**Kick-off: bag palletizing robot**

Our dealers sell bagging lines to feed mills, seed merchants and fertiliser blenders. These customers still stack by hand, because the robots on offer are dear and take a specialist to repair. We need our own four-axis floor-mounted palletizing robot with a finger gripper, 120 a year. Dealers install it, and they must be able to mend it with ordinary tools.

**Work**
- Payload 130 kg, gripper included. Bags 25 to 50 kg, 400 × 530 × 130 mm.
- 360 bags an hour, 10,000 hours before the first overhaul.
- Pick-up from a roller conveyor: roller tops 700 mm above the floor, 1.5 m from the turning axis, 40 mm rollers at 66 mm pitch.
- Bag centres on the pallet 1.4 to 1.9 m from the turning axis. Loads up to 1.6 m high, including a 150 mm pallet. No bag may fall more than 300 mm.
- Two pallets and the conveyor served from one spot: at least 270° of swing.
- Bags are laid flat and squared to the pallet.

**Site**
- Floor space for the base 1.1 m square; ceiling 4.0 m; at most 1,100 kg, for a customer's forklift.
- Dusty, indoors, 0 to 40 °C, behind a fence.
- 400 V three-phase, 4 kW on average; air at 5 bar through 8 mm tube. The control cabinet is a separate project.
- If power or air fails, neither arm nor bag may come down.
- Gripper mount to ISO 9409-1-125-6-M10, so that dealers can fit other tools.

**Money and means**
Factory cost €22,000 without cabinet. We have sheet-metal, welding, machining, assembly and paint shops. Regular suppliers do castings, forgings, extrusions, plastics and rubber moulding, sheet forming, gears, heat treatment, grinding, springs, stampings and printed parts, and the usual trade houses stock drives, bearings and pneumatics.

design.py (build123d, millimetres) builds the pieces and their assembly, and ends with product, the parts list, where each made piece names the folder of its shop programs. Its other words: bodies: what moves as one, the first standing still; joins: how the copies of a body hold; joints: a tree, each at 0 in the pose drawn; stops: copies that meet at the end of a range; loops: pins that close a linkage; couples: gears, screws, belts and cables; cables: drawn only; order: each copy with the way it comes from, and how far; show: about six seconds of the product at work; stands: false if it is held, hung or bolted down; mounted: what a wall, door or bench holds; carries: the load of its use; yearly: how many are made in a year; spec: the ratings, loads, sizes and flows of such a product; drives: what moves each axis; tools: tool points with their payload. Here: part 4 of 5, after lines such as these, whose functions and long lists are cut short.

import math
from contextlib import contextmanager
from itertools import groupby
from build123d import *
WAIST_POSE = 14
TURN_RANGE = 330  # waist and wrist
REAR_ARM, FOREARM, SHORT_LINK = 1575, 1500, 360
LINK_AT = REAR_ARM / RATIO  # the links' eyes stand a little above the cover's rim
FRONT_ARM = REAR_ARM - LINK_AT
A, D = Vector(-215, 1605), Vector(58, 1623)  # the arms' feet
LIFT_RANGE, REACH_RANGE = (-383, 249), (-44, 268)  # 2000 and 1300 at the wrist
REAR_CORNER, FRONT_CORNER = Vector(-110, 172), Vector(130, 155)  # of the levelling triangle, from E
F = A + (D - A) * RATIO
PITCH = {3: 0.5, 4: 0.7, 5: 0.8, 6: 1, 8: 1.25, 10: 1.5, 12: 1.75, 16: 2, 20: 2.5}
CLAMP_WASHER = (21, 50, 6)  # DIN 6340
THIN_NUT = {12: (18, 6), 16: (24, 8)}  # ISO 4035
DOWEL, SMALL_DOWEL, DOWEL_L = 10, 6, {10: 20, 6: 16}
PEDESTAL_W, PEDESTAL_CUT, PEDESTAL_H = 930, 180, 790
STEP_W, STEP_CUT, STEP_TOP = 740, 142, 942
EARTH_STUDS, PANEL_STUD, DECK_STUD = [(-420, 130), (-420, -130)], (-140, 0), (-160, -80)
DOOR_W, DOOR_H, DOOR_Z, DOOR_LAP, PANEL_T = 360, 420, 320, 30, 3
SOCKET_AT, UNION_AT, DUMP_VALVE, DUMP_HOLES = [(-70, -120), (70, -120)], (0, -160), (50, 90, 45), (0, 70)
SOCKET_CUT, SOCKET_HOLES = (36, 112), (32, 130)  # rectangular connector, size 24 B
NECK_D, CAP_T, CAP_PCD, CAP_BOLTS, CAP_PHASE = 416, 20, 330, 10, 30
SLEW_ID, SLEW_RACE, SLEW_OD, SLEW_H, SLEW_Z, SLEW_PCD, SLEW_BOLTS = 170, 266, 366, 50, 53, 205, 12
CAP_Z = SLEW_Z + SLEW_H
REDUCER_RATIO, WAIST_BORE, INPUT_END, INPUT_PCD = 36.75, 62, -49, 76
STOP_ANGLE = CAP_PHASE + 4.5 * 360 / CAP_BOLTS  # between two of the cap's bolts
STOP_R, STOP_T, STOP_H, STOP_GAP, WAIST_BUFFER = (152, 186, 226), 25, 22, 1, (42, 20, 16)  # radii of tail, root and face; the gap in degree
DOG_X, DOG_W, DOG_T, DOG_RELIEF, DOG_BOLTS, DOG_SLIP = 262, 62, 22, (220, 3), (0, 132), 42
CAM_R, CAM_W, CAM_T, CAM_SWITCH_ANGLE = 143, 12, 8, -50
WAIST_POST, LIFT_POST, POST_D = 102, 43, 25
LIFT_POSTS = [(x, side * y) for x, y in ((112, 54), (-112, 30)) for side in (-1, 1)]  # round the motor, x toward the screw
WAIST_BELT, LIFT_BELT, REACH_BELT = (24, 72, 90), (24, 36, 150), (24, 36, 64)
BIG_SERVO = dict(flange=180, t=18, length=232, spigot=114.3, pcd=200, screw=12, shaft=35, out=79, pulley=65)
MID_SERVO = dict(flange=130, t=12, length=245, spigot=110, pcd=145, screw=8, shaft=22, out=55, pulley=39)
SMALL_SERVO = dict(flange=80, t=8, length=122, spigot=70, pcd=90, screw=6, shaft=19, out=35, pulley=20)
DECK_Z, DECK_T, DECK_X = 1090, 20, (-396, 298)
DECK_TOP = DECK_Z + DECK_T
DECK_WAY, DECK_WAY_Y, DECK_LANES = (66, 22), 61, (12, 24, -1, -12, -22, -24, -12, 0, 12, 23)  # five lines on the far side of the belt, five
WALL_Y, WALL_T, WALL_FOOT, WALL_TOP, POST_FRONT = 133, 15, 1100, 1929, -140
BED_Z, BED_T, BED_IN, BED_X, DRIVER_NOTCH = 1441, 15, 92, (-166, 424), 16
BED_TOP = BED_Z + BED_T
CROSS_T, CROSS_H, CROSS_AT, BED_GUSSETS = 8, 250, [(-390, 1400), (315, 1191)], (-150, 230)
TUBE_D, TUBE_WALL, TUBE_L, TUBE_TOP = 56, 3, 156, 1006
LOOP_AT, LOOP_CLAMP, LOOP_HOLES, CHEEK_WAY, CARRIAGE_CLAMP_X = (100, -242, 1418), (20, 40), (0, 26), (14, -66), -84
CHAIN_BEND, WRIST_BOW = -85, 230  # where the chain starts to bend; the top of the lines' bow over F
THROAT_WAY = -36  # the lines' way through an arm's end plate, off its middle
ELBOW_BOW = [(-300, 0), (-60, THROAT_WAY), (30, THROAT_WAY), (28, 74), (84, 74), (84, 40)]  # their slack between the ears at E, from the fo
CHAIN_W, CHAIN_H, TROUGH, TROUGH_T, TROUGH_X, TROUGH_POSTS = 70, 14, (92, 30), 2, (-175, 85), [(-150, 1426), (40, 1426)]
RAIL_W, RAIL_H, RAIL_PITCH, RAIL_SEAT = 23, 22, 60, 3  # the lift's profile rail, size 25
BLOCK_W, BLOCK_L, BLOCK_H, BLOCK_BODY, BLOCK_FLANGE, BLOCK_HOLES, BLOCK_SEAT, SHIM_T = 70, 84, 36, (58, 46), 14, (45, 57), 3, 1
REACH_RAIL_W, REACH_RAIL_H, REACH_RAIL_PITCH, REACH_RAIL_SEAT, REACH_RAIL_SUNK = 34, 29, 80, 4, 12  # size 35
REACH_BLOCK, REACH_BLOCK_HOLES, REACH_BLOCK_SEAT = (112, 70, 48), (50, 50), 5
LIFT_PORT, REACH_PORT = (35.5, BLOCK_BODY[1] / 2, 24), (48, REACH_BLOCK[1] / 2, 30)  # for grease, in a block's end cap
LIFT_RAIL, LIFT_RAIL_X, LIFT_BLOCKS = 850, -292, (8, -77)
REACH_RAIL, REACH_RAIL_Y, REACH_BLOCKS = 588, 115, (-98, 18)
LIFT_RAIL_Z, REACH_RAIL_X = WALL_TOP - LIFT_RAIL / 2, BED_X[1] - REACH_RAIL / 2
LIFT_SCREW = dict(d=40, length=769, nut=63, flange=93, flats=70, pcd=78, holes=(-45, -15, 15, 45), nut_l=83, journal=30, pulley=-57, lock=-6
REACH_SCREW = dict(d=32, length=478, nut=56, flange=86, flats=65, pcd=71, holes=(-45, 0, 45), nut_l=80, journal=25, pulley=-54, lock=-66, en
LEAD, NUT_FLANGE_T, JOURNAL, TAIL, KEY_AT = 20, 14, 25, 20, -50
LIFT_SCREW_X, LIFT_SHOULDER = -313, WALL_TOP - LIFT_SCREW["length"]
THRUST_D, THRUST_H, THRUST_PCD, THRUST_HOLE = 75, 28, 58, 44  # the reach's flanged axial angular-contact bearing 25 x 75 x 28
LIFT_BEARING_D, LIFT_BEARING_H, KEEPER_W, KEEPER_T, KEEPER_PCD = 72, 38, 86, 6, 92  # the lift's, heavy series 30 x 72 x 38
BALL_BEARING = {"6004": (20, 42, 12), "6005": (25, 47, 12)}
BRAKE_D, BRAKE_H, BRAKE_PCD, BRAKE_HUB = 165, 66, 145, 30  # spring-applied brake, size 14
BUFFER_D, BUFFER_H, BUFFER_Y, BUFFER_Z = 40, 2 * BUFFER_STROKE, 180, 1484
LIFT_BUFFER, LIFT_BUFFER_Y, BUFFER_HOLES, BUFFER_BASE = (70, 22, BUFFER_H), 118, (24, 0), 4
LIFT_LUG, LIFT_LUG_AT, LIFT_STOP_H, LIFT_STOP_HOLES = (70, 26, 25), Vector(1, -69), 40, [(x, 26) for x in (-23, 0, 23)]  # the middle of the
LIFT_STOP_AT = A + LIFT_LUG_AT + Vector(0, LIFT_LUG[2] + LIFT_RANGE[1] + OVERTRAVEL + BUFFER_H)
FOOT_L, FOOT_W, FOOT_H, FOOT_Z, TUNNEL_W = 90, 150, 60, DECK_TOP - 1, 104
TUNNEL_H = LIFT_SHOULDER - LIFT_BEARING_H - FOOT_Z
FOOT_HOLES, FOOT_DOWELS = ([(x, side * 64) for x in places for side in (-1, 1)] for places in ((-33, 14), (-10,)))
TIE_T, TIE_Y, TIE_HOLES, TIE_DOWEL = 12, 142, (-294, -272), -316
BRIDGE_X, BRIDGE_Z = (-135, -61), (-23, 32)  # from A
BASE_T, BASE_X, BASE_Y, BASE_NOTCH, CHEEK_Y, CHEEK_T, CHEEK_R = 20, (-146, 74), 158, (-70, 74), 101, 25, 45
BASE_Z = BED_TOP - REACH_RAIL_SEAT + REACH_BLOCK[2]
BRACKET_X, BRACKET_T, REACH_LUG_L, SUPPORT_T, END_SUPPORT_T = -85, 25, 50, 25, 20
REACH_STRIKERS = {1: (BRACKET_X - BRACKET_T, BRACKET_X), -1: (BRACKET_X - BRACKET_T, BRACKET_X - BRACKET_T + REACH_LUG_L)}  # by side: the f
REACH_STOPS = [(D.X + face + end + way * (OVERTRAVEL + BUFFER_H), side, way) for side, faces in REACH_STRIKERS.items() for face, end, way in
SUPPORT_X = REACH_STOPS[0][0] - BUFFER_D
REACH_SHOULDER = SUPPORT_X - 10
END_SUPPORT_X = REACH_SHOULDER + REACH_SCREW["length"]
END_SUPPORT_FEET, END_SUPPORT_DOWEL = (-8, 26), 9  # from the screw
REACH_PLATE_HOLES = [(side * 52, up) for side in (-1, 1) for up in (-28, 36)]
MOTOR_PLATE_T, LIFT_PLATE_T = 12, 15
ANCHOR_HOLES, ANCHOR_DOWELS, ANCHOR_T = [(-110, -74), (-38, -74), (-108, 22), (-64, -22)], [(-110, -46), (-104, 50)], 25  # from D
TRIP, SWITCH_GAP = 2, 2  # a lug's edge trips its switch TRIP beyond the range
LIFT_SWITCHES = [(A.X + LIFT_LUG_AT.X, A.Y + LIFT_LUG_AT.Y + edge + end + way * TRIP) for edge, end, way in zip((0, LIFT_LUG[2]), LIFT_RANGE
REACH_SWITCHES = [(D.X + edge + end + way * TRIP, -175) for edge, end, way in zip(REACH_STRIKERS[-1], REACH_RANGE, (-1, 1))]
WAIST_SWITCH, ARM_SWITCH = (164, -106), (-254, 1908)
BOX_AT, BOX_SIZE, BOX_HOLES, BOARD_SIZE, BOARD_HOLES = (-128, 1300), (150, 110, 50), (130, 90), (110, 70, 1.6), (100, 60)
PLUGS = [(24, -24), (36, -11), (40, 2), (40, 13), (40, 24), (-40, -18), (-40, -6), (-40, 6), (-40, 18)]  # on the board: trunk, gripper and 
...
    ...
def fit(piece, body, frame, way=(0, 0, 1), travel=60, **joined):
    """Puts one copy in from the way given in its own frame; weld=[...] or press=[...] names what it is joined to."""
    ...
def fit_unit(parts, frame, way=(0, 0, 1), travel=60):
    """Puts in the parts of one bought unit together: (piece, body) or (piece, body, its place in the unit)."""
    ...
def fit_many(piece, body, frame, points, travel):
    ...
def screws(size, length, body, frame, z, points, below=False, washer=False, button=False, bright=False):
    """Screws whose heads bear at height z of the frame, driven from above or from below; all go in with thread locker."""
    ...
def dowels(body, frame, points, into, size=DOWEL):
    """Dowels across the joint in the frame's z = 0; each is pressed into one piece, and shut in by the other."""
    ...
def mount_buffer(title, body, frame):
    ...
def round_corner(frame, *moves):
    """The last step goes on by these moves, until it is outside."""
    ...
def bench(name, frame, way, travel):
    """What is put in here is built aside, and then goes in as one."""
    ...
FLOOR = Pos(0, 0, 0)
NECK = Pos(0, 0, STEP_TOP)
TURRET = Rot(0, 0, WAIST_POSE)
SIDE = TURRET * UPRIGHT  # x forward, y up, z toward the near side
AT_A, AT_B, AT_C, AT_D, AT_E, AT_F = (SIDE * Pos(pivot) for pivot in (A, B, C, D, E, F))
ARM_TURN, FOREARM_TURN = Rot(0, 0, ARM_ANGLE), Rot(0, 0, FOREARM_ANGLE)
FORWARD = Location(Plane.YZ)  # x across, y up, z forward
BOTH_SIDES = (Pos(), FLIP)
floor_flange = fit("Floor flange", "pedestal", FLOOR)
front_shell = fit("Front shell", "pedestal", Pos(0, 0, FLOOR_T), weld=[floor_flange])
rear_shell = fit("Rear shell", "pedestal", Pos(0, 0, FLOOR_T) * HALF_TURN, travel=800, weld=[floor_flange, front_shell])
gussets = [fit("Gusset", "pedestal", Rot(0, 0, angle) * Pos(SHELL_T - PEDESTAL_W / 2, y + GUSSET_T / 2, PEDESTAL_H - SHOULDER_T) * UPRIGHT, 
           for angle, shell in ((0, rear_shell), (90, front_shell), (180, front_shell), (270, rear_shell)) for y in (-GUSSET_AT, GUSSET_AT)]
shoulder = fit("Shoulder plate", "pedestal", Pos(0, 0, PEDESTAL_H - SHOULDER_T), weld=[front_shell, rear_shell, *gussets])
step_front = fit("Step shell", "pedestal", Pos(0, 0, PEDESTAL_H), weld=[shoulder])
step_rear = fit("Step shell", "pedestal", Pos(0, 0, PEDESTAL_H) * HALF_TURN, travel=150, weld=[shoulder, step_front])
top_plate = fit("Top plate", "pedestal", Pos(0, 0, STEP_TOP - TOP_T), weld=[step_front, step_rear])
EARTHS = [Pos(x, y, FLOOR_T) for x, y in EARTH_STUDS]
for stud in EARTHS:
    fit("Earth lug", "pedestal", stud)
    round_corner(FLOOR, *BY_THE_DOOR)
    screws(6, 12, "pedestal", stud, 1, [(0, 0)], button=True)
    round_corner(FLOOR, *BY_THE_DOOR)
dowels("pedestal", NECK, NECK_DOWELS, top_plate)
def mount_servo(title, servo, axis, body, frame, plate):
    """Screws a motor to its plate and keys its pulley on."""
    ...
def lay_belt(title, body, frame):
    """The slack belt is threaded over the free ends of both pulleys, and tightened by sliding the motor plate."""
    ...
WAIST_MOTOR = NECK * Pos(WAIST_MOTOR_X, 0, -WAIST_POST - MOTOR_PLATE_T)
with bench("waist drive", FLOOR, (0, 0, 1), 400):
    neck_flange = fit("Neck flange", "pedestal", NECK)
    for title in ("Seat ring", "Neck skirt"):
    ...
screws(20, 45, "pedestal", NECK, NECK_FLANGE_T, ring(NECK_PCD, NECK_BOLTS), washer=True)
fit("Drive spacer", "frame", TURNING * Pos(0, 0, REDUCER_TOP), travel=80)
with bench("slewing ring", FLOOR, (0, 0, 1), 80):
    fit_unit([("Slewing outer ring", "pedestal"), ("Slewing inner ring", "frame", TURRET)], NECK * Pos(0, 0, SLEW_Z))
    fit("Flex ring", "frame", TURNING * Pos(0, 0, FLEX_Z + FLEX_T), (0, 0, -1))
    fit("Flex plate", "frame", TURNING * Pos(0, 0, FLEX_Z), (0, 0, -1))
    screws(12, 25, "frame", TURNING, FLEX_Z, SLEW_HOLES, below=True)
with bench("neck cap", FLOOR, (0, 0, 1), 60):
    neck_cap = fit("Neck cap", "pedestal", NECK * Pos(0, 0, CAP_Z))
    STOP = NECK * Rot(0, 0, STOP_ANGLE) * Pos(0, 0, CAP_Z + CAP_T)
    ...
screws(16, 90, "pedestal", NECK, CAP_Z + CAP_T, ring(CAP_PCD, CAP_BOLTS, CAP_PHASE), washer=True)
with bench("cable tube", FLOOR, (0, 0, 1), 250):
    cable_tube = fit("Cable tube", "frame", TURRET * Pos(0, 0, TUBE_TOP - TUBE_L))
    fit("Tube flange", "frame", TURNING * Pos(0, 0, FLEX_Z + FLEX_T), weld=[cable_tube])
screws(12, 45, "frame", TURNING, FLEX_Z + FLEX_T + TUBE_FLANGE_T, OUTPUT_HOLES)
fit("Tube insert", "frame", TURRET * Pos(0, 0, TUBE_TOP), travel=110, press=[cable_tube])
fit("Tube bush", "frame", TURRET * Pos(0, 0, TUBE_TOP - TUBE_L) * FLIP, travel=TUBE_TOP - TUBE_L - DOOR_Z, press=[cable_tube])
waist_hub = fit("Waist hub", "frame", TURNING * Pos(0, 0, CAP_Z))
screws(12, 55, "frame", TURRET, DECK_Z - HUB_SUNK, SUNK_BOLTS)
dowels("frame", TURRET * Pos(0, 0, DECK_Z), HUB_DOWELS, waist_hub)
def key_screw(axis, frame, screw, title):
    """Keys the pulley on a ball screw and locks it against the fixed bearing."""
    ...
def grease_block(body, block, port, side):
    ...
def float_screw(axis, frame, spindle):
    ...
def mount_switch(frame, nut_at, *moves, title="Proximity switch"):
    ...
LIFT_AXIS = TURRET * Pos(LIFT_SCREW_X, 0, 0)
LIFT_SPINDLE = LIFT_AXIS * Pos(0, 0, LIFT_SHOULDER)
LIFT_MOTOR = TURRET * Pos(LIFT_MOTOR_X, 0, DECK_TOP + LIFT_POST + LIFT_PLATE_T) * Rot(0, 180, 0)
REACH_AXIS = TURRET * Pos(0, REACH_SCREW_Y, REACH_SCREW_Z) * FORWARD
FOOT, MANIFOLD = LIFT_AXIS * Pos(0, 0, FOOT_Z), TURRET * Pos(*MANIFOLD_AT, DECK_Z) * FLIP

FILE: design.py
with bench("turning frame", FLOOR, (0, 0, 1), 300):
    deck = fit("Deck", "frame", TURRET * Pos(0, 0, DECK_Z))
    near_wall = fit("Near wall", "frame", SIDE * Pos(0, 0, WALL_Y), weld=[deck])
    crosses = [fit("Cross plate", "frame", TURRET * Pos(x, 0, z + CROSS_H / 2) * FORWARD, (1, 0, 0), 300, weld=[near_wall]) for x, z in CROSS_AT]
    far_wall = fit("Far wall", "frame", SIDE * Pos(0, 0, -WALL_Y - WALL_T), (0, 0, -1), weld=[deck, *crosses])
    beds = {side: fit(title, "frame", TURRET * Pos(0, 0, BED_Z), (1, 0, 0), 650, weld=[under]) for side, title, under in ((-1, "Near bed", near_wall), (1, "Far bed", far_wall))}
    for x in BED_GUSSETS:
        fit("Gusset", "frame", TURRET * Pos(x, WALL_Y + WALL_T, BED_Z) * FORWARD, (1, 0, 0), 160, weld=[far_wall, beds[1]])
    fit("Screw support", "frame", REACH_AXIS * Pos(0, 0, SUPPORT_X - SUPPORT_T), (1, 0, 0), 160, weld=[far_wall, beds[1]])
    STOP_POSTS = [TURRET * Pos(x, side * BUFFER_Y, BED_TOP) * (HALF_TURN if way > 0 else Pos()) for x, side, way in REACH_STOPS]
    for stop, (_, side, _) in zip(STOP_POSTS, REACH_STOPS):
        fit("Stop post", "frame", stop, weld=[beds[side]])
    dowels("frame", FOOT, FOOT_DOWELS, deck, SMALL_DOWEL)
    with bench("screw foot", FLOOR, (0, 0, 1), 850):
        fit("Screw foot", "frame", FOOT)
        fit_unit([("Lift bearing outer ring", "frame"), ("Lift bearing inner ring", "lift screw")], FOOT * Pos(0, 0, TUNNEL_H), (0, 0, -1))
        fit("Bearing keeper", "frame", FOOT * Pos(0, 0, TUNNEL_H - KEEPER_T), (0, 0, -1))
        screws(6, 45, "frame", FOOT, FOOT_H - 7, ring(KEEPER_PCD, 4, 45))
    screws(10, 65, "frame", FOOT, FOOT_H - 11, FOOT_HOLES)
    for side in (-1, 1):
        mount_buffer("Lift buffer", "frame", TURRET * Pos(LIFT_STOP_AT.X, side * LIFT_BUFFER_Y, DECK_TOP))
    with bench("lift carriage", FLOOR, (0, 0, 1), 870):
        bridge = fit("Nut bridge", "lift carriage", LIFT_AXIS * Pos(0, 0, A.Y + BRIDGE_Z[0]))
        cheeks = [fit("Near lift cheek", "lift carriage", AT_A * Pos(0, 0, LINK_IN), weld=[bridge]),
                  fit("Far lift cheek", "lift carriage", AT_A * Pos(0, 0, -LINK_IN - LIFT_CHEEK_T), (0, 0, -1), weld=[bridge])]
        for side, cheek in zip((-1, 1), cheeks):
            fit("Lift lug", "lift carriage", TURRET * Pos(LIFT_STOP_AT.X, side * (LINK_IN + LIFT_CHEEK_T + LIFT_LUG[1] / 2), A.Y + LIFT_LUG_AT.Y), (0, side, 0), weld=[cheek])
        lift_rails = [TURRET * Location(Plane((LIFT_RAIL_X, side * (WALL_Y + RAIL_SEAT), LIFT_RAIL_Z), x_dir=(0, 0, 1), z_dir=(0, -side, 0))) for side in (-1, 1)]
        along = [(A.Y + z - LIFT_RAIL_Z, 0) for z in LIFT_BLOCKS]
        for side, rail in zip((-1, 1), lift_rails):
            if side < 0:
                fit_many("Block shim", "lift carriage", rail * Pos(0, 0, BLOCK_H + SHIM_T) * FLIP, along, 40)
            upper, lower = Pos(*along[0]), Pos(*along[1]) * HALF_TURN
            fit_unit([("Lift rail", "frame"), ("Lift block", "lift carriage", upper), ("Lift block", "lift carriage", lower)], rail, (0, 0, -1))
            screws(6, 30, "lift carriage", rail, BLOCK_H - BLOCK_FLANGE, [point for block in along for point in grid(BLOCK_HOLES, block)], below=True)
            grease_block("lift carriage", rail * upper, LIFT_PORT, -side)
            grease_block("lift carriage", rail * lower, LIFT_PORT, side)
    for side, rail in zip((-1, 1), lift_rails):
        screws(6, 25, "frame", rail, RAIL_SEAT - WALL_T, [(x, 0) for x in rail_holes(LIFT_RAIL)], below=True)
        stop = TURRET * Pos(LIFT_STOP_AT.X, side * LIFT_BUFFER_Y, LIFT_STOP_AT.Y) * (HALF_TURN if side < 0 else Pos())
        with bench(("near" if side < 0 else "far") + " lift stop", FLOOR, (0, 0, 1), 130):
            fit("Lift stop", "frame", stop)
            mount_buffer("Lift buffer", "frame", stop * FLIP)
        screws(12, 40, "frame", stop * UPRIGHT, LIFT_BUFFER_Y - WALL_Y - WALL_T, LIFT_STOP_HOLES, below=True)
    lift_spindle, lift_nut = fit_unit([("Lift ball screw", "lift screw"), ("Lift ball nut", "lift carriage", Pos(0, 0, A.Y + BRIDGE_Z[1] - LIFT_SHOULDER))], LIFT_SPINDLE, travel=900)
    screws(8, 30, "lift carriage", LIFT_AXIS, A.Y + BRIDGE_Z[1] + NUT_FLANGE_T, nut_holes(LIFT_SCREW), button=True)
    lift_wheel = key_screw("lift", LIFT_SPINDLE, LIFT_SCREW, "Lift pulley")
    fit("Key 6", "lift screw", LIFT_SPINDLE * Location(key_plane(TAIL, BRAKE_SEAT - BRAKE_HUB / 2)), travel=15)
    for point, under in zip(TIE_DOWELS, (near_wall, far_wall)):
        dowels("frame", TURRET * Pos(0, 0, WALL_TOP), [point], under, SMALL_DOWEL)
    fit("Top tie", "frame", TURRET * Pos(0, 0, WALL_TOP))
    screws(6, 25, "frame", TURRET, WALL_TOP + TIE_T, TIE_SCREWS, button=True)
    float_screw("lift", LIFT_SPINDLE * Pos(0, 0, LIFT_SCREW["length"]), lift_spindle)
    fit("Stop dog", "frame", TURRET * Pos(0, 0, DECK_Z - DOG_T), (0, 0, -1))
    fit_many("Clamp washer", "frame", TURRET * Pos(DOG_X, 0, DECK_Z - DOG_T) * FLIP, grid(DOG_BOLTS), 20)
    screws(20, 50, "frame", TURRET, DECK_Z - DOG_T - CLAMP_WASHER[2], grid(DOG_BOLTS, (DOG_X, 0)), below=True)  # each is drawn to 170 kN
    fit("Grease manifold", "frame", MANIFOLD)  # its nipples are reached from below, with the covers on
    screws(5, 30, "frame", MANIFOLD, 18, grid(MANIFOLD_HOLES))
for side in (-1, 1):
    screws(12, 90, "frame", TURRET, DECK_TOP, [(x, y) for x, y in DECK_BOLTS if side * y > 0])
    round_corner(TURRET, (0, -side * 25, 0), (0, 0, 800))
    fit("Deck grommet", "frame", TURRET * Pos(0, side * DECK_WAY_Y, DECK_TOP), travel=850, press=[deck])
WAIST_SENSORS = []
for at, height in ((WAIST_SWITCH, STOP_H), (CAM_SWITCH, CAM_T)):
    face = STEP_TOP + CAP_Z + CAP_T + height + SWITCH_GAP
    WAIST_SENSORS.append(TURRET * Pos(*at, face))
    mount_switch(WAIST_SENSORS[-1], DECK_TOP - face, (0, 60, 0), (0, 0, 800))
fit_many("Lift post", "frame", TURRET * Pos(0, 0, DECK_TOP), DECK_POSTS, 60)
with bench("lift motor", FLOOR, (0, 0, 1), 400):
    fit("Lift motor plate", "frame", LIFT_MOTOR)
    lift_servo, lift_pulley = mount_servo("Lift servo", BIG_SERVO, "lift", "frame", LIFT_MOTOR, LIFT_PLATE_T)
screws(10, 75, "frame", LIFT_MOTOR, 0, LIFT_POSTS, below=True, washer=True)
lift_belt = lay_belt("Lift belt", "frame", LIFT_MOTOR * Pos(0, 0, BIG_SERVO["pulley"]))
# For a new belt the carriage is let rise onto its upper buffers, and only brake and motor come off
BRAKE = LIFT_AXIS * Pos(0, 0, DECK_Z)
fit_unit([("Lift brake", "frame"), ("Brake rotor", "lift screw")], BRAKE, (0, 0, -1), 37)
round_corner(TURRET, (-300, 0, 0))
screws(8, 85, "frame", FOOT, FOOT_H - 9, BRAKE_HOLES[::2])
round_corner(TURRET, (0, 0, 15), (-300, 0, 0))
screws(8, 35, "frame", BRAKE, DECK_T, BRAKE_HOLES[1:2])
fit("Circlip 20", "lift screw", LIFT_SPINDLE * Pos(0, 0, BRAKE_SEAT - BRAKE_HUB) * FLIP, travel=45, snap=[lift_spindle])
round_corner(TURRET, (-300, 0, 0))
DECK_EARTH = TURRET * Pos(*DECK_STUD, DECK_TOP)
fit("Earth lug", "frame", DECK_EARTH, travel=850)
screws(6, 12, "frame", DECK_EARTH, 1, [(0, 0)], button=True)

# ---- Reach slide
REACH_SPINDLE = REACH_AXIS * Pos(0, 0, REACH_SHOULDER)
CARRIAGE = TURRET * Pos(D.X, 0, BASE_Z)
for stop in STOP_POSTS:
    fit("Buffer", "frame", stop * Pos(0, 0, BUFFER_Z - BED_TOP) * FORWARD, travel=15)
for side in (-1, 1):
    rail, blocks = TURRET * Pos(REACH_RAIL_X, side * REACH_RAIL_Y, BED_TOP - REACH_RAIL_SEAT), [Pos(D.X + x - REACH_RAIL_X, 0) for x in REACH_BLOCKS]
    fit("Reach rail", "frame", rail)
    screws(8, 30, "frame", rail, REACH_RAIL_H - REACH_RAIL_SUNK, REACH_RAIL_HOLES)
    for block in blocks:
        fit("Reach block", "reach carriage", rail * block, (1, 0, 0), REACH_RAIL)
        grease_block("reach carriage", rail * block, REACH_PORT, -side)

with bench("reach carriage", FLOOR, (0, 0, 1), 100):
    base = fit("Carriage base", "reach carriage", CARRIAGE)
    near_cheek = fit("Near reach cheek", "reach carriage", AT_D * Pos(0, 0, CHEEK_Y), (0, 1, 0), weld=[base])
    far_cheek = fit("Far reach cheek", "reach carriage", AT_D * Pos(0, 0, -CHEEK_Y - CHEEK_T), (0, 1, 0), weld=[base])
    fit("Nut bracket", "reach carriage", REACH_AXIS * Pos(0, 0, D.X + BRACKET_X - BRACKET_T), (1, 0, 0), weld=[base, far_cheek])
    fit("Reach lug", "reach carriage", CARRIAGE * Pos(sum(REACH_STRIKERS[-1]) / 2, -BUFFER_Y, -REACH_BLOCK_SEAT), (0, 0, -1), weld=[base])
screws(8, 30, "reach carriage", CARRIAGE, BASE_T, reach_block_holes())
fit("Cheek insert", "reach carriage", AT_D * Pos(*CHEEK_WAY, CHEEK_Y + CHEEK_T), press=[near_cheek])
dowels("reach carriage", AT_D * Pos(0, 0, CHEEK_Y + CHEEK_T), ANCHOR_DOWELS, near_cheek)
fit_unit([("Thrust outer ring", "frame"), ("Thrust inner ring", "reach screw")], REACH_SPINDLE * FLIP, travel=70)
screws(6, 35, "frame", REACH_SPINDLE * FLIP, THRUST_H, ring(THRUST_PCD, 4, 45))
reach_spindle, reach_nut = fit_unit([("Reach ball screw", "reach screw"), ("Reach ball nut", "reach carriage", Pos(0, 0, D.X + BRACKET_X - REACH_SHOULDER))], REACH_SPINDLE, travel=720)
screws(8, 30, "reach carriage", REACH_AXIS, D.X + BRACKET_X + NUT_FLANGE_T, nut_holes(REACH_SCREW), button=True)
reach_wheel = key_screw("reach", REACH_SPINDLE, REACH_SCREW, "Screw pulley")
dowels("frame", TURRET * Pos(0, 0, BED_TOP), under_support(END_SUPPORT_DOWEL), beds[1], SMALL_DOWEL)
fit("End support", "frame", REACH_AXIS * Pos(0, 0, END_SUPPORT_X), (0, 1, 0), 7.5)
round_corner(TURRET, (150, 0, 0))
screws(8, 30, "frame", TURRET, BED_Z, under_support(*END_SUPPORT_FEET), below=True)
float_screw("reach", REACH_SPINDLE * Pos(0, 0, REACH_SCREW["length"]), reach_spindle)


# ---- Arms
def load_hub(frame, hub, body, fork):
    """Two opposed taper roller bearings, and seals whose lips face out, to let spent grease pass; the cones stay with the fork."""
    for side in BOTH_SIDES:
        cup, _ = fit_unit([("Taper cup", body), ("Taper cone", fork)], frame * side * Pos(0, 0, CUP_BACK), travel=40)
        joins.append([cup, hub, "press"])
        fit("Pivot seal", body, frame * side * Pos(0, 0, BOSS_HALF - PIVOT_SEAL[2]), travel=20, press=[hub])


def pin_pivot(frame, fork, kind="Pivot", half=FORK_OUT, domes=(), sideways=()):
    """The shaft slides through the cones; sleeve and nut preload the bearings without springing the fork. Beside a wall these two come in sideways."""
    axle = fit(kind + " shaft", fork, frame, (0, 0, -1), 3 * half)
    screws(6, 14, fork, frame, RECESS - half - SHAFT_FLANGE_T, ring(SHAFT_PCD, 4, 45), below=True)
    fit("Flush nipple", fork, frame * Pos(0, 0, RECESS - half - SHAFT_FLANGE_T + DOME_STUD + 2 + 3 * PITCH[12]) * FLIP, travel=45, press=[axle])
    for title, z in (("Carriage sleeve" if kind == "Carriage" else "Pivot sleeve", CONE_BACK), ("Lock nut M40", half - RECESS + 1)):
        fit(title, fork, frame * Pos(0, 0, z), travel=half + 5 - z if sideways else 90)
        if sideways:
            round_corner(TURRET, *sideways)
    for side in domes:
        fit("Domed cap", fork, frame * side * Pos(0, 0, half), travel=30)
    return axle


def weld_arm(title, body, frame, length, hub_places, cabled=False):
    far = fit(title + " channel", body, frame * FLIP)
    hubs = [fit("Arm hub", body, frame * Pos(x, 0), travel=100, weld=[far]) for x in hub_places]
    corner = Vector(FOOT_TAPER - ARM_T, ARM_DEPTH / 2)
    lean = math.degrees(math.atan2(corner.Y, corner.X) - math.asin(FOOT_R / corner.length))
    feet = [fit("Foot plate", body, frame * side * Rot(0, 0, lean) * Pos(0, FOOT_R - ARM_T) * Rot(-90, 0, 0), weld=[far]) for side in BOTH_SIDES]
    near = fit(title + " channel", body, frame, travel=100, weld=[far, *hubs, *feet])
    end = fit("End plate", body, frame * Pos(length - FORK_THROAT - END_PLATE_T, 0) * FORWARD, weld=[near, far])
    for side, half in zip(BOTH_SIDES, (near, far)):
        fit("Fork ear", body, frame * Pos(length, 0) * side, weld=[half, end])
    if cabled:
        fit("Slot grommet", body, places["Foot plate"][-2] * Pos(FOOT_SLOT, 0, ARM_T), travel=15, press=feet[:1])
        fit("Slot grommet", body, places["End plate"][-1] * Pos(THROAT_WAY, 0, END_PLATE_T) * HALF_TURN, travel=15, press=[end])
    return hubs


REAR, FRONT, FORE, LINK = AT_A * ARM_TURN, AT_D * ARM_TURN, AT_C * FOREARM_TURN, AT_B * FOREARM_TURN
with bench("rear arm", REAR, (1, 0, 0), 450):
    hub_a, hub_b = weld_arm("Rear", "rear arm", REAR, REAR_ARM, (0, LINK_AT))
    load_hub(AT_A, hub_a, "rear arm", "lift carriage")
    load_hub(AT_B, hub_b, "rear arm", "short link")
pin_pivot(AT_A * FLIP, "lift carriage", sideways=[(0, 0, 120), (130, 0, 0), (0, 0, 300)])
with bench("link frame", FRONT, (1, 0, 0), 150):
    link_tie = fit("Link tie", "short link", LINK * Pos(SHORT_LINK / 2, 0))
    links = [fit("Short link", "short link", LINK * side * Pos(0, 0, LINK_IN), weld=[link_tie]) for side in BOTH_SIDES]
    for link, side in zip(links, BOTH_SIDES):
        fit("Link bush", "short link", LINK * side * Pos(SHORT_LINK, 0, LINK_IN), press=[link])
round_corner(TURRET, (400, 0, 0))
pin_pivot(LINK, "short link")
for link, side in zip(links, BOTH_SIDES):
    fit("Recess plug", "short link", LINK * side * Pos(0, 0, LINK_IN + LINK_T), travel=15, press=[link])
with bench("front arm", FRONT, (1, 0, 0), 200):
    hub_d, = weld_arm("Front", "front arm", FRONT, FRONT_ARM, (0,), cabled=True)
    load_hub(AT_D, hub_d, "front arm", "reach carriage")
pin_pivot(AT_D, "reach carriage", "Carriage", CHEEK_Y + CHEEK_T)
FOREARM_SLOPE = math.degrees(math.atan2(KNEE[1] - FOREARM_R, FOREARM - KNEE[0]))
with bench("forearm", FRONT, (1, 0, 0), 300):
    forearm = fit("Forearm", "forearm", FORE)
    for at, fork in ((AT_C, "rear arm"), (AT_E, "front arm"), (AT_F, "wrist")):
        load_hub(at, forearm, "forearm", fork)
    for k, (x, side) in enumerate(WINDOWS):
        rise = (FOREARM - x) * math.tan(math.radians(FOREARM_SLOPE)) if side > 0 else 0
        seat = FORE * Pos(x, side * (FOREARM_R + rise)) * Rot(0, 0, -FOREARM_SLOPE if side > 0 else 0) * Rot(-90 * side, 0, 0)
        fit("Open grommet" if k % 2 else "Blind grommet", "forearm", seat * (HALF_TURN if side < 0 else Pos()), travel=20, snap=[forearm])
pin_pivot(AT_C * ARM_TURN, "rear arm", domes=BOTH_SIDES)
elbow_shaft = pin_pivot(AT_E * ARM_TURN, "front arm", "Elbow", domes=[FLIP])

# ---- Wrist
WRIST = TURRET * Pos(F.X, 0, F.Y)
TOOL_AXIS = WRIST * Pos(TOOL_X, 0, 0)
WRIST_MOTOR = TOOL_AXIS * Pos(0, 0, GEARHEAD_TOP) * FLIP
SQUARE = Rot(0, 0, -WAIST_POSE)  # the gripper stands square to the pallet
HAND = TOOL_AXIS * SQUARE * Pos(0, 0, GEARHEAD_FACE - FLANGE_T)
with bench("wrist", WRIST, (1, 0, 0), 200):
    fit("Wrist housing", "wrist", WRIST)
    with bench("wrist drive", WRIST, (0, 0, -1), 200):
        wrist_servo = fit_unit([("Wrist servo", "wrist"), ("Wrist servo rotor", "wrist rotor")], WRIST_MOTOR)
        fit("Key 6", "wrist rotor", WRIST_MOTOR * Location(key_plane(SMALL_SERVO["shaft"], SMALL_SERVO["pulley"])), travel=15)
        _, gear_output, gear_input = fit_unit([("Gearhead case", "wrist"), ("Gearhead output", "gripper", SQUARE), ("Gearhead input", "wrist rotor")], TOOL_AXIS, (0, 0, -1))
        screws(6, 20, "wrist", WRIST_MOTOR, -SMALL_SERVO["t"], ring(SMALL_SERVO["pcd"], 4, 45), below=True)
        fit("Set screw M5x6", "wrist rotor", TOOL_AXIS * Pos(0, SMALL_SERVO["shaft"] / 2 + 6, GEARHEAD_HUB) * Rot(-90, 0, 0), travel=55)
    screws(6, 30, "wrist", TOOL_AXIS, WRIST_FOOT - GEARHEAD_T, ring(GEARHEAD_PCD, 6, 30), below=True)
    fit_unit([("Swivel stator", "wrist"), ("Swivel rotor", "gripper", SQUARE)], TOOL_AXIS, (0, 0, -1))
    screws(6, 45, "wrist", TOOL_AXIS, WRIST_FLOOR, SWIVEL_SCREWS)
    tool_flange = fit("Tool flange", "gripper", HAND, (0, 0, -1))
    screws(8, 20, "gripper", HAND, FLANGE_HEADS, ring(GEARHEAD_OUT, 6), below=True)
    dowels("gripper", HAND * FLIP, [FLANGE_DOWEL], tool_flange)
pin_pivot(AT_F, "wrist", domes=BOTH_SIDES)


# ---- Levelling linkage
def build_rod(title, start, span, ends):
    """A rod between two rod ends, along x of the frame; the balls stay with the bodies at its ends."""
    body = title.lower()  # both threads are right-hand: the length is set by half turns of an end, 1 at a time
    along = start * Pos(0, 0, ROD_Y) * FORWARD
    fit(title, body, along * Pos(0, 0, ROD_SHORT))
    for eye, holder in zip((along * FLIP, along * Pos(0, 0, span)), ends):
        fit("Jam nut", body, eye * Pos(0, 0, -EYE_L - THIN_NUT[ROD_D][1]))
        fit_unit([("Rod end", body), ("Rod end ball", holder)], eye)


ANCHOR_PIN, REAR_PIN, FRONT_PIN, WRIST_PIN = AT_D * Pos(REAR_CORNER), AT_E * Pos(REAR_CORNER), AT_E * Pos(FRONT_CORNER), AT_F * Pos(FRONT_CORNER)
FROM_INSIDE = Pos(0, 0, ROD_Y - EYE_W / 2) * FLIP
fit("Triangle hub", "triangle", AT_E * Pos(0, 0, TRIANGLE_HUB_Y))
for z in (TRIANGLE_Y - 24, TRIANGLE_Y - 12):
    _, inner = fit_unit([("Outer ring 6005", "triangle"), ("Inner ring 6005", "front arm")], AT_E * Pos(0, 0, z))
    joins.append([inner, elbow_shaft, "press"])
fit("Circlip 25", "front arm", AT_E * Pos(0, 0, TRIANGLE_Y), travel=10, snap=[elbow_shaft])
with bench("levelling linkage", SIDE, (0, 0, 1), 250):
    fit("Triangle", "triangle", AT_E * Pos(0, 0, TRIANGLE_Y))
    for title, corner, start, span, ends in (("Rear rod", REAR_PIN, ANCHOR_PIN * ARM_TURN, FRONT_ARM, ("reach carriage", "triangle")),
                                             ("Front rod", FRONT_PIN, FRONT_PIN * FOREARM_TURN, FOREARM - SHORT_LINK, ("triangle", "wrist"))):
        fit("Washer M16", "triangle", corner * Pos(0, 0, TRIANGLE_Y) * FLIP)
        with bench(title.lower(), SIDE, (0, 0, -1), 40):
            build_rod(title, start, span, ends)
        fit("Rod pin", "triangle", corner * FROM_INSIDE)
    fit("Anchor post", "reach carriage", AT_D * Pos(0, 0, CHEEK_Y + CHEEK_T))
    fit("Rod pin", "reach carriage", ANCHOR_PIN * FROM_INSIDE)
screws(12, 40, "reach carriage", AT_D, CHEEK_Y + CHEEK_T + ANCHOR_T, ANCHOR_HOLES)
fit("Rod pin", "wrist", WRIST_PIN * Pos(0, 0, ROD_Y + EYE_W / 2))
fit("Triangle cap", "triangle", AT_E * Pos(0, 0, TRIANGLE_Y + TRIANGLE_T))
screws(8, 45, "triangle", AT_E, TRIANGLE_Y + TRIANGLE_T + TRIANGLE_CAP_T, TRIANGLE_HOLES, button=True)

# ---- Reach motor, switches, board, base panel
REACH_PLATE = REACH_AXIS * Pos(0, 0, SUPPORT_X - SUPPORT_T - MOTOR_PLATE_T)
REACH_MOTOR = REACH_PLATE * Pos(0, centres(REACH_BELT), MOTOR_PLATE_T) * Rot(0, 0, 90) * FLIP
with bench("reach motor", FLOOR, (0, 0, 1), 100):
    fit("Reach motor plate", "frame", REACH_PLATE)
    reach_servo, reach_pulley = mount_servo("Body servo", MID_SERVO, "reach", "frame", REACH_MOTOR, MOTOR_PLATE_T)
round_corner(TURRET, (0, 200, 0))
screws(8, 30, "frame", REACH_PLATE, 0, REACH_PLATE_HOLES, below=True, washer=True)
# The arms pull the reach slide outward with 2.4 kN at most: for a new belt it rests on its outer buffers, which also catch it if the belt breaks
reach_belt = lay_belt("Reach belt", "frame", REACH_MOTOR * Pos(0, 0, MID_SERVO["pulley"]) * HALF_TURN)
LIFT_SENSING = LINK_IN + LIFT_CHEEK_T + LIFT_LUG[1] + SWITCH_GAP
LIFT_SENSORS = [SIDE * Pos(x, z, LIFT_SENSING) for x, z in LIFT_SWITCHES]
REACH_SENSORS = [TURRET * Pos(x, y, BED_TOP) * FLIP for x, y in REACH_SWITCHES]
ARM_SENSOR = SIDE * Pos(*ARM_SWITCH, LIFT_SENSING)
for sensor in LIFT_SENSORS:
    mount_switch(sensor, WALL_Y + WALL_T - LIFT_SENSING)
for sensor in REACH_SENSORS:
    mount_switch(sensor, BED_T)
mount_switch(ARM_SENSOR, WALL_Y + WALL_T - LIFT_SENSING, title="Arm switch")
BOX = SIDE * Pos(*BOX_AT, WALL_Y + WALL_T)
fit("Junction box", "frame", BOX)
screws(5, 12, "frame", BOX, BOX_WALL, grid(BOX_HOLES))
fit("Interface board", "frame", BOX * Pos(0, 0, BOARD_Z))
screws(3, 8, "frame", BOX, BOARD_Z + BOARD_SIZE[2], grid(BOARD_HOLES))
fit("Box lid", "frame", BOX * Pos(0, 0, BOX_SIZE[2] - BOX_WALL))
screws(4, 12, "frame", BOX, BOX_SIZE[2], grid((0, BOX_SIZE[1] - 14)))
for title, body, seat in (("Loop clamp", "frame", SIDE * Pos(*LOOP_AT[::2], WALL_Y + WALL_T)),
                          ("Carriage clamp", "reach carriage", AT_D * Pos(CARRIAGE_CLAMP_X, CHEEK_WAY[1], CHEEK_Y + CHEEK_T + ANCHOR_T))):
    fit(title, body, seat, travel=120)
    screws(6, 30, body, seat, 20, grid(LOOP_HOLES))
    benches[-1][-1]["travel"] = 150
fit_many("Lift post", "frame", SIDE * Pos(0, 0, WALL_Y + WALL_T), TROUGH_POSTS, 70)
fit("Chain trough", "frame", TURRET * Pos(0, -WALL_Y - WALL_T - LIFT_POST, TROUGH_Z), (0, -1, 0), 100)
screws(10, 60, "frame", SIDE, WALL_Y + WALL_T + LIFT_POST + TROUGH_T, TROUGH_POSTS)
round_corner(TURRET, (-260, 0, 0), (0, -100, 0))
PANEL = HALF_TURN * Pos(PEDESTAL_W / 2, 0, DOOR_Z) * FORWARD
PANEL_EARTH = PANEL * Pos(*PANEL_STUD) * FLIP
with bench("service panel", PANEL, (0, 0, 1), 60):
    fit("Service panel", "pedestal", PANEL)
    for title, at in zip(("Power socket", "Signal socket"), SOCKET_AT):
        fit(title, "pedestal", PANEL * Pos(*at, PANEL_T))
        screws(4, 14, "pedestal", PANEL, PANEL_T + 4, grid(SOCKET_HOLES, at))
        fit_many("Stop nut M4", "pedestal", PANEL * Pos(*at) * FLIP, grid(SOCKET_HOLES), 15)
    fit("Air union", "pedestal", PANEL * Pos(*UNION_AT, PANEL_T))
    fit("Union nut", "pedestal", PANEL * Pos(*UNION_AT) * FLIP)
    fit("Dump valve", "pedestal", PANEL, (0, 0, -1))
    screws(6, 12, "pedestal", PANEL, PANEL_T, [*grid(DUMP_HOLES), PANEL_STUD], button=True)
    fit("Earth lug", "pedestal", PANEL_EARTH)
    fit("Stop nut M6", "pedestal", PANEL_EARTH * Pos(0, 0, 1))
screws(6, 10, "pedestal", PANEL, PANEL_T, door_screws(), button=True)
fit("Side panel", "pedestal", Rot(0, 0, -90) * PANEL)
screws(6, 10, "pedestal", Rot(0, 0, -90) * PANEL, PANEL_T, door_screws(), button=True)

# ---- Gripper
with bench("gripper plate", HAND, (0, 0, -1), 60):
    gripper_plate = fit("Gripper plate", "gripper", HAND)
    fit("Centring ring", "gripper", HAND, press=[gripper_plate])
screws(10, 35, "gripper", HAND, -PLATE_T, ring(FLANGE_PCD, 6, 30), below=True)
screws(5, 30, "gripper", HAND, -PLATE_T, SWIVEL_DRIVERS, below=True)
fit("Press bracket", "gripper", HAND * Pos(0, PRESS_BACK, -PLATE_T) * Rot(0, 0, 90), (0, 0, -1))
screws(6, 20, "gripper", HAND, -PLATE_T - PRESS_BRACKET_T, PRESS_FEET, below=True)
PRESS = HAND * Pos(0, 0, PRESS_TOP - PRESS_SIZE[2])
press_drive = fit_unit([("Press cylinder", "gripper"), ("Press yoke", "press")], PRESS, (0, 0, -1))
screws(6, 16, "gripper", HAND * Location(ALONG_Y), PRESS_BACK, grid(PRESS_HOLES[::-1], (PRESS_MIDDLE, 0)), button=True)
VALVES = HAND * Pos(*VALVES_AT, -PLATE_T)
fit("Valve terminal", "gripper", VALVES, (0, 0, -1))
screws(5, 30, "gripper", VALVES, -16, grid(VALVE_HOLES), below=True)
JAWS = {"outer": HAND, "inner": HAND * HALF_TURN}
for title, half in JAWS.items():
    with bench(title + " outrigger", half, (0, 0, -1), 200):
        fit("Cylinder hanger", "gripper", half * Pos(0, -CRANK_Y) * UPRIGHT)
        fit("Outrigger", "gripper", half * Pos(0, 0, -PLATE_T - GRIP_T))
        screws(8, 25, "gripper", half, -PLATE_T - 9, CYLINDER_SCREWS, bright=True)
    screws(8, 40, "gripper", half, -PLATE_T - GRIP_T, OUTRIGGER_HOLES, below=True, bright=True)
jaw_drives, fingers = {}, []
for title, half in JAWS.items():
    jaw, pivot = title + " jaw", half * Pos(JAW_X, 0, JAW_Z)
    with bench(jaw, half, (0, 0, -1), 250):
        jaw_shaft = fit("Jaw shaft", jaw, pivot * Rot(-90, 0, 0))
        fit("Crank", jaw, pivot * Pos(0, CRANK_Y + GRIP_T) * UPRIGHT, (0, 0, -1), 220)
        fit("Spring pin", jaw, pivot * Pos(0, CRANK_Y + GRIP_T / 2) * FORWARD, press=[jaw_shaft])
        for y in (-JAW_ARM_Y, JAW_ARM_Y + GRIP_T):
            fit("Jaw arm", jaw, pivot * Pos(0, y) * UPRIGHT, (0, 0, -math.copysign(1, y)), 80)
            fit("Spring pin", jaw, pivot * Pos(0, y - GRIP_T / 2), press=[jaw_shaft])
        for turn in (Pos(), HALF_TURN):
            end = pivot * turn * Pos(0, -HANGER_Y) * UPRIGHT
            fit("Shaft hanger", "gripper", end)
            _, inner = fit_unit([("Outer ring 6005", "gripper"), ("Inner ring 6005", jaw)], end * Pos(0, 0, GRIP_T - BALL_BEARING["6005"][2]))
            joins.append([inner, jaw_shaft, "press"])
            fit("Bearing retainer", "gripper", end * Pos(0, 0, GRIP_T))
            screws(4, 16, "gripper", end, GRIP_T + RETAINER_T, ring(RETAINER_PCD, 3, 30))
            fit("Shaft cap", jaw, end * Pos(0, 0, GRIP_T))
        finger_bar = fit("Finger bar", jaw, half * Pos(0, 0, BAR_Z - BAR_T), (0, 0, -1))
        fit("Side plate", jaw, half * Pos(SIDE_X, 0, BAR_Z - BAR_T), (0, 0, -1))
        screws(8, 30, jaw, half, BAR_Z - BAR_T - SIDE_T, BAR_SCREWS, below=True)
        for k, (x, y) in enumerate(FINGER_PLACES):
            seat = half * Pos(x, y, BAR_Z)
            with bench(f"{title} finger {k + 1}", seat, (0, 0, -1), 50):
                fingers.append(fit("Finger", jaw, seat))
                fit("Finger nut", jaw, seat * Pos(0, 0, -BAR_T - THIN_NUT[12][1]) * Rot(0, 0, 90))
            fit("Finger pin", jaw, half * Pos(BAR_X[1] - FINGER_PIN_L / 2, y, BAR_Z - BAR_T / 2) * FORWARD, travel=35, press=[finger_bar, fingers[-1]])
            fit("Stop nut M12", jaw, seat * Rot(0, 0, 90), travel=35)
    screws(8, 30, "gripper", half, -9, [point for point in HANGER_SCREWS if point[0] > 0], bright=True)
CYLINDERS = {title: half * Pos(-CYLINDER_X, CRANK_Y + GRIP_T + CYLINDER_OFFSET + CYLINDER_EYE / 2, CYLINDER_Z) * Rot(-90, 0, 0) for title, half in JAWS.items()}
for title, cylinder in CYLINDERS.items():
    eyes = {"gripper": 0, title + " jaw": CYLINDER_SPAN}
    for holder, x in eyes.items():
        fit("Eye bush", holder, cylinder * Pos(x, 0, -CYLINDER_OFFSET - CYLINDER_EYE / 2), travel=35)
    jaw_drives[title] = fit_unit([("Jaw cylinder", title + " cylinder"), ("Jaw piston", title + " piston")], cylinder, travel=40)
    round_corner(JAWS[title], (0, 0, -40), (0, 300, 0))
    for holder, x in eyes.items():
        screws(10, 50, holder, cylinder, CYLINDER_EYE / 2, [(x, 0)], washer=True)
press_plate = fit("Press plate", "press", PRESS * Pos(0, 0, -14 - PRESS_PLATE[2]), (0, 0, -1))
screws(6, 12, "press", PRESS, -14 - PRESS_PLATE[2], grid(PRESS_YOKE), below=True, button=True)
fit("Press pad", "press", PRESS * Pos(0, 0, -14 - PRESS_PLATE[2] - PRESS_PAD_T), (0, 0, -1), glue=[press_plate])

# ---- Covers, and the bag on the fingers
for title, side, lip_at in (("Near", -1, SLOT_NEAR - LIP_T), ("Far", 1, -SLOT_FAR)):
    with bench(title.lower() + " cover", TURRET, (0, side, 0), 400):
        shell = fit(title + " cover", "frame", TURRET)
        lip = fit(title + " lip", "frame", SIDE * Pos(0, 0, lip_at), (0, 0, side), 100, glue=[shell])
        fit(title + " bead", "frame", SIDE * Pos(0, 0, lip_at + side * LIP_T), (0, 0, side), 100, glue=[lip])
    for seat in cover_screw_places(side):
        screws(6, 16, "frame", TURRET * Location(seat), 0, [(0, 0)], washer=True, button=True)
BAG_SEAT = HAND * Pos(0, 0, FINGER_Z + FINGER_D / 2 + BAG[2] / 2)
fit("Bag", "bag", BAG_SEAT, (0, -1, 0), 550)


# ======== Joints and drives
def joint(name, kind, on, moves, frame, way=(0, 0, 1), **more):
    return {"name": name, "type": kind, "on": on, "moves": moves, "at": spot(frame), "axis": heading(frame, way), **more}


def loop(first, second, frame):
    return {"between": [first, second], "at": spot(frame), "axis": heading(frame)}


ROD_PLANE = Pos(0, 0, ROD_Y)
WAIST_MIDDLE = STOP_ANGLE - 180 - WAIST_POSE
joints = [
    joint("waist", "hinge", "pedestal", "frame", NECK * Pos(0, 0, SLEW_Z + SLEW_H / 2), range=[WAIST_MIDDLE - TURN_RANGE / 2, WAIST_MIDDLE + TURN_RANGE / 2]),
    joint("reach", "slide", "frame", "reach carriage", CARRIAGE, (1, 0, 0), range=list(REACH_RANGE)),
    # The whole lift is had from 1550 of radius outward. Nearer in, the controller keeps the rear arm short of upright
    # and the forearm off the wrist's motor; the arm switch cuts the drives 25 before the rear arm would meet the top tie.
    joint("lift", "slide", "frame", "lift carriage", AT_A, (0, 1, 0), range=list(LIFT_RANGE)),
    joint("pivot D", "hinge", "reach carriage", "front arm", AT_D),
    joint("pivot E", "hinge", "front arm", "forearm", AT_E),
    joint("pivot F", "hinge", "forearm", "wrist", AT_F),
    joint("pivot A", "hinge", "lift carriage", "rear arm", AT_A),
    joint("pivot B", "hinge", "rear arm", "short link", AT_B),
    joint("triangle", "hinge", "front arm", "triangle", AT_E * ROD_PLANE),
    joint("rear rod", "hinge", "reach carriage", "rear rod", ANCHOR_PIN * ROD_PLANE),
    joint("front rod", "hinge", "triangle", "front rod", FRONT_PIN * ROD_PLANE),
    joint("wrist", "hinge", "wrist", "gripper", TOOL_AXIS * Pos(0, 0, WRIST_FOOT), range=[WAIST_POSE - TURN_RANGE / 2, WAIST_POSE + TURN_RANGE / 2]),
    joint("waist input", "hinge", "pedestal", "waist input", NECK * Pos(0, 0, INPUT_END)),
    joint("waist rotor", "hinge", "pedestal", "waist rotor", WAIST_MOTOR),
    joint("lift screw", "hinge", "frame", "lift screw", LIFT_SPINDLE),
    joint("lift rotor", "hinge", "frame", "lift rotor", LIFT_MOTOR, (0, 0, -1)),
    joint("reach screw", "hinge", "frame", "reach screw", REACH_SPINDLE),
    joint("reach rotor", "hinge", "frame", "reach rotor", REACH_MOTOR, (0, 0, -1)),
    joint("wrist rotor", "hinge", "wrist", "wrist rotor", WRIST_MOTOR, (0, 0, -1)),
    joint("press", "slide", "gripper", "press", PRESS, (0, 0, -1), range=[0, PRESS_STROKE]),
    joint("bag", "slide", "gripper", "bag", BAG_SEAT, (0, 0, -1), range=[0, BAG_FALL], loose=True, after={title + " grip": JAW_STROKE for title in JAWS}),
]
loops = [loop("rear arm", "forearm", AT_C), loop("short link", "reach carriage", AT_D), loop("rear rod", "triangle", REAR_PIN * ROD_PLANE), loop("front rod", "wrist", WRIST_PIN * ROD_PLANE)]
stops = [{"joint": "press", "at": end, "between": press_drive} for end in (0, PRESS_STROKE)]
couples = [
    {"follows": "waist input", "drive": "waist", "ratio": -REDUCER_RATIO, "between": [reducer_input, reducer_output], "unit": True},
    {"follows": "waist rotor", "drive": "waist input", "between": [waist_pulley, reducer_pulley], "belt": waist_belt},
    {"follows": "lift screw", "drive": "lift", "ratio": -360 / LEAD, "between": [lift_spindle, lift_nut], "unit": True},
    {"follows": "lift rotor", "drive": "lift screw", "between": [lift_pulley, lift_wheel], "belt": lift_belt},
    {"follows": "reach screw", "drive": "reach", "ratio": -360 / LEAD, "between": [reach_spindle, reach_nut], "unit": True},
    {"follows": "reach rotor", "drive": "reach screw", "between": [reach_pulley, reach_wheel], "belt": reach_belt},
    {"follows": "wrist rotor", "drive": "wrist", "ratio": GEARHEAD_RATIO, "between": [gear_input, gear_output], "unit": True},
]
# Reducers pass 80 % and ball screws 90 %; the lift's peak is limited to what its belt bears.
# The fastest swing at full reach and load asks 15.6 kN of the reach drive.
drives = [
    {"joint": "waist", "by": waist_servo, "rated": 1320, "peak": 3900, "speed": 160, "brake": True},
    {"joint": "reach", "by": reach_servo, "rated": 6300, "peak": 19000, "speed": 450, "brake": True},
    {"joint": "lift", "by": lift_servo, "rated": 11800, "peak": 20000, "speed": 500, "brake": True},
    {"joint": "wrist", "by": wrist_servo, "rated": 105, "peak": 300, "speed": 315, "brake": True},
    {"joint": "press", "by": press_drive, "rated": 600, "peak": 800, "speed": 300},
]
for title, cylinder in CYLINDERS.items():
    joints += [joint(title + " jaw", "hinge", "gripper", title + " jaw", JAWS[title] * Pos(JAW_X, 0, JAW_Z), (0, -1, 0)),
               joint(title + " cylinder", "hinge", "gripper", title + " cylinder", cylinder),
               joint(title + " grip", "slide", title + " cylinder", title + " piston", cylinder * Pos(CYLINDER_SPAN / 2, 0), (1, 0, 0), range=[0, JAW_STROKE])]
    loops.append(loop(title + " piston", title + " jaw", cylinder * Pos(CYLINDER_SPAN, 0)))
    stops += [{"joint": title + " grip", "at": end, "between": jaw_drives[title]} for end in (0, JAW_STROKE)]
    drives.append({"joint": title + " grip", "by": jaw_drives[title], "rated": 2200, "peak": 2500, "speed": 200})

# ======== Wiring
# Supply, from the cabinet through the two keyed sockets and the air union on the service panel:
#   400 V three-phase from four servo drives: lift 15 A (40 A peak, 4 mm2), waist and reach 9 A (27 A peak, 1.5 mm2), wrist 2.5 A (8 A peak, 0.75 mm2).
#   Each power cable has an earth core; pedestal, service panel and turning frame have earth wires on studs of their own. The cabinet has the breakers, and the drives guard their motors.
#   24 V for the four motors' brakes, 3 A in all, from the drives' brake outputs, by a pair in each power cable.
#   24 V, 2.1 A, for the lift screw's brake, from the safety relay, by its own lead; it also drops when the lift drive finds its load gone.
#   5 V and serial data for each absolute encoder, from its drive, by its own screened cable.
#   24 V, 1 A, fused on the interface board, for five overtravel switches (waist, lift, reach), the arm switch, the waist's reference switch,
#   and, through the wrist's slip ring, four valve coils, the jaws' reed switches (in pairs) and the pressure switch.
#   24 V, 0.1 A, for the dump valve, from the safety relay, by its own lead.
#   Air at 5 bar, through the dump valve and the wrist's rotary union by an 8 mm tube to the valve terminal, and by 6 mm tubes to both ends of each cylinder.
#   Without current the gripper's valves stay as they are, so that switching off starts no movement.
#   Without air the check spacers under these valves shut, and trap what is in the cylinders; a hand vent on each lets it out for repairs.
# The robot works behind a fence. Stop buttons, gate switches, overtravel switches and the arm switch feed the cabinet's safety relay,
# which takes the torque off all drives, drops the brakes and, once the arm stands, vents the air as far as the check spacers; the gripper's cylinders stay under pressure.
cables = []
POWER, FEEDBACK, SIGNAL, EARTH, AIR, GREASE = "orange rubber", "green rubber", "black rubber", "green-yellow plastic", "white plastic", "clear plastic"


def on(body, frame, *points):
    return [(body, Vector(spot(frame, *point))) for point in points]


def rounded(diameter, corners):
    """The ends of the straight runs between corners, each corner rounded to four diameters where there is room."""
    runs = [b - a for a, b in zip(corners, corners[1:])]
    wanted = [0, *(4 * diameter * math.tan(math.radians(a.get_angle(b)) / 2) + 1 for a, b in zip(runs, runs[1:])), 0]
    share = [min(1, (run.length - 1) / (a + b or 1)) for run, a, b in zip(runs, wanted, wanted[1:])]
    back = [0, *(w * min(a, b) for w, a, b in zip(wanted[1:], share, share[1:])), 0]
    for k, run in enumerate(runs):
        way = run.normalized()
        yield list(corners[k] + way * back[k]), list(way)
        yield list(corners[k + 1] - way * back[k + 1]), list(way)


def lead(diameter, finish, route):
    """A cable through runs of corners; from body to body it bends freely."""
    through = []
    for body, stretch in groupby(route, lambda point: point[0]):
        through += [[body, *point] for point in rounded(diameter, [corner for _, corner in stretch])]
    cables.append({"d": diameter, "finish": finish, "through": through})


def from_socket(which, pin):
    x, y = (*SOCKET_AT, UNION_AT)[which]
    return on("pedestal", PANEL, (x, y + 16 * pin, PANEL_T - (22, 22, 20)[which]), (x, y + 16 * pin, -120))


def up_waist(lane, top):
    """A slack loop in the pedestal, up the tube, where the lines twist as the waist turns, and through the deck beside the lift belt."""
    (x, y), way = WAIST_LANES[lane], (DECK_LANES[lane], DECK_WAY_Y if lane < len(DECK_LANES) / 2 else -DECK_WAY_Y)
    return (on("pedestal", TURRET, (6 * x, 6 * y, 210 - 15 * lane), (3 * x, 3 * y, 420))
            + on("frame", TURRET, (x, y, 790), (x, y, TUBE_TOP + 24), (*way, DECK_Z - 9), (*way, top)))


def to_plug(body, frame, servo, which, run=60):
    mouths, way = servo_plugs(servo)
    return on(body, frame, tuple(mouths[which] + way * run), tuple(mouths[which]))


def round_chain(lane):
    """The drag chain's loop, from the clamp on the near wall to that on the reach carriage."""
    y, level = LOOP_AT[1] - lane, D.Y + CHEEK_WAY[1]
    return on("frame", TURRET, (LOOP_AT[0] - 10, y, LOOP_AT[2]), (CHAIN_BEND, y, LOOP_AT[2])) + on("reach carriage", TURRET, (CHAIN_BEND, y, level), (D.X + CARRIAGE_CLAMP_X - 10, y, level))


def along_arm(lane):
    """By the drag chain to the reach carriage, and inside front arm and forearm to the wrist: clamped at both ends of each arm, with a bow of slack at each pivot."""
    x, y, level = D.X + CHEEK_WAY[0] + lane, LOOP_AT[1] - lane, D.Y + CHEEK_WAY[1]
    throat, (way_in, _), (way_out, _) = FRONT_ARM - FORK_THROAT, WINDOWS[1], WINDOWS[3]
    return (on("frame", TURRET, (160, y, 1300 + lane), (160, y, LOOP_AT[2])) + round_chain(lane)[1:3]
            + on("reach carriage", TURRET, (x, y, level), (x, lane, level), (D.X - 100, lane, level), (D.X - 100, lane, D.Y + 10))
            + on("front arm", places["Slot grommet"][0], (-45, lane, 42), (0, lane, 42), (0, lane, -66))
            + on("front arm", FRONT, *[(throat + along, out, -lane) for along, out in ELBOW_BOW])
            + on("forearm", FORE, (way_in, -FOREARM_R - 30, -lane), (way_in, 0, -lane), (way_out - 5, 0, -lane)) + on("forearm", places["Open grommet"][1], (0, lane, 20))
            + on("wrist", WRIST, (80, lane, 180), (80, lane, WRIST_BOW)))


def to_swivel(k):
    x, y = WRIST_WAYS[k]
    return on("wrist", WRIST, (x, y - 12, WRIST_BOW), (x, y - 12, 100), (x, y, 20), (x, y, WRIST_FOOT))


def from_swivel(k):
    (x, y), port = SWIVEL_PORTS[k], VALVES_AT[1] + 14 * k - 7
    return on("gripper", HAND * Pos(0, 0, SWIVEL_PORT_Z), (x, y + 6, 0), (x, port, 0), (VALVES_AT[0] - VALVES_SIZE[0] / 2, port, 0))


def from_board(port):
    x, y = PLUGS[port]
    return on("frame", BOX, (x, y, BOARD_Z + BOARD_SIZE[2]), (x, y, PORT_Z), (math.copysign(105, x), y, PORT_Z))


def from_valve(column, z, *corners):
    """From a port of the valve terminal, level through corners (x, y) of the gripper."""
    y = VALVES_AT[1] + 13 * column
    return on("gripper", HAND, (VALVES_AT[0] - VALVES_SIZE[0] / 2, y, z), *[(u, y if v is None else v, z) for u, v in corners])


LUG = (50, 0, 2.9), (20, 0, 2.9)
lead(5, EARTH, from_socket(0, -3) + on("pedestal", EARTHS[0], *LUG))
lead(5, EARTH, from_socket(0, 3) + on("pedestal", PANEL_EARTH, (50, 0, 120), *LUG))
lead(5, EARTH, on("pedestal", EARTHS[1], *LUG[::-1]) + up_waist(5, 1190) + on("frame", DECK_EARTH, (50, 0, 80), *LUG))
lead(5, SIGNAL, from_socket(0, -2) + up_waist(4, 1240) + on("frame", TURRET, (-25, 160, 1240)) + on("frame", BRAKE, (0, 160, 150), (0, 160, -25), (0, BRAKE_D / 2, -25)))
for which, (colour, small, large) in enumerate(((POWER, 11, 13), (FEEDBACK, 7, 7))):
    lead(small, colour, from_socket(which, 2) + to_plug("pedestal", WAIST_MOTOR, MID_SERVO, which, 120))
    lead(large, colour, from_socket(which, 1) + up_waist(which, (1216, 1290)[which]) + on("frame", TURRET, ((62, 190, 1216), (10, 110, 1352))[which])
         + to_plug("frame", LIFT_MOTOR, BIG_SERVO, which, (150, 70)[which]))
    x, level = ((-18, 1240), (4, 1275))[which]
    lead(small, colour, from_socket(which, 0) + up_waist(2 + which, level) + on("frame", TURRET, (x, 200, level), (x, 320, 1400))
         + to_plug("frame", REACH_MOTOR, MID_SERVO, which, 50))
    lead(8 - which, SIGNAL, from_socket(which, -1) + up_waist(6 + which, 1250 + LANES[which]) + on("frame", TURRET, (30, -170, 1250 + LANES[which]))
         + along_arm(LANES[which]) + to_plug("wrist", WRIST_MOTOR, SMALL_SERVO, which, WRIST_BOW - GEARHEAD_TOP + servo_plugs(SMALL_SERVO)[0][which].Z))
DUMP_BACK = PANEL * Pos(0, 0, -DUMP_VALVE[2])
lead(8, "black plastic", from_socket(2, 0) + on("pedestal", DUMP_BACK, (0, -25, -75), (0, -25, 0)))
lead(4, SIGNAL, from_socket(1, 3) + on("pedestal", DUMP_BACK, (15, 0, -75), (15, 0, 0)))
lead(8, "black plastic", on("pedestal", DUMP_BACK, (0, 25, 0), (0, 25, -130)) + up_waist(8, 1250 + LANES[3]) + on("frame", TURRET, (30, -170, 1250 + LANES[3]))
     + along_arm(LANES[3]) + to_swivel(1))
lead(8, "black plastic", from_swivel(1))
lead(6.5, SIGNAL, from_socket(1, -2) + up_waist(9, BOX_AT[1] + PLUGS[0][1]) + on("frame", BOX, (150, PLUGS[0][1], PORT_Z)) + from_board(0)[1::-1])
lead(6.5, SIGNAL, from_board(1) + along_arm(LANES[2]) + to_swivel(0))
lead(6.5, SIGNAL, from_swivel(0))
for lane in row(2, CHAIN_W - CHAIN_H):  # the drag chain is drawn as its two side bands
    lead(CHAIN_H, "black plastic", round_chain(lane))
for port, sensor, (x, y) in zip((2, 3), WAIST_SENSORS, (WAIST_SWITCH, CAM_SWITCH)):
    lead(4, SIGNAL, from_board(port) + on("frame", TURRET, (x - 50, -182, BOX_AT[1] + PLUGS[port][1]), (x, y, 1290)) + on("frame", sensor, (0, 0, SWITCH_L)))
for port, sensor in zip((5, 6, 7, 8, 4), (*LIFT_SENSORS, ARM_SENSOR, *REACH_SENSORS)):
    above_box = on("frame", BOX, (-105, 74, PORT_Z)) if port == 8 else []
    lead(4, SIGNAL, from_board(port) + above_box + on("frame", sensor, (0, 0, SWITCH_L + 15), (0, 0, SWITCH_L)))
# Grease lines from the manifold, by rolling loops, to the two ball nuts
(x, inner), (_, outer) = grid(NIPPLES, MANIFOLD_AT)
NUT_PORTS = A.Y + BRIDGE_Z[1] + NUT_FLANGE_T / 2, D.X + BRACKET_X + NUT_FLANGE_T / 2
lead(4, GREASE, on("frame", TURRET, (x, inner, DECK_Z), (x, inner, 1540), (x, 40, 1540), (x, 40, 1365))
     + on("lift carriage", LIFT_AXIS, (-43, -64, 1365), (-43, -64, NUT_PORTS[0]), (0, -64, NUT_PORTS[0]), (0, -LIFT_SCREW["flange"] / 2, NUT_PORTS[0])))
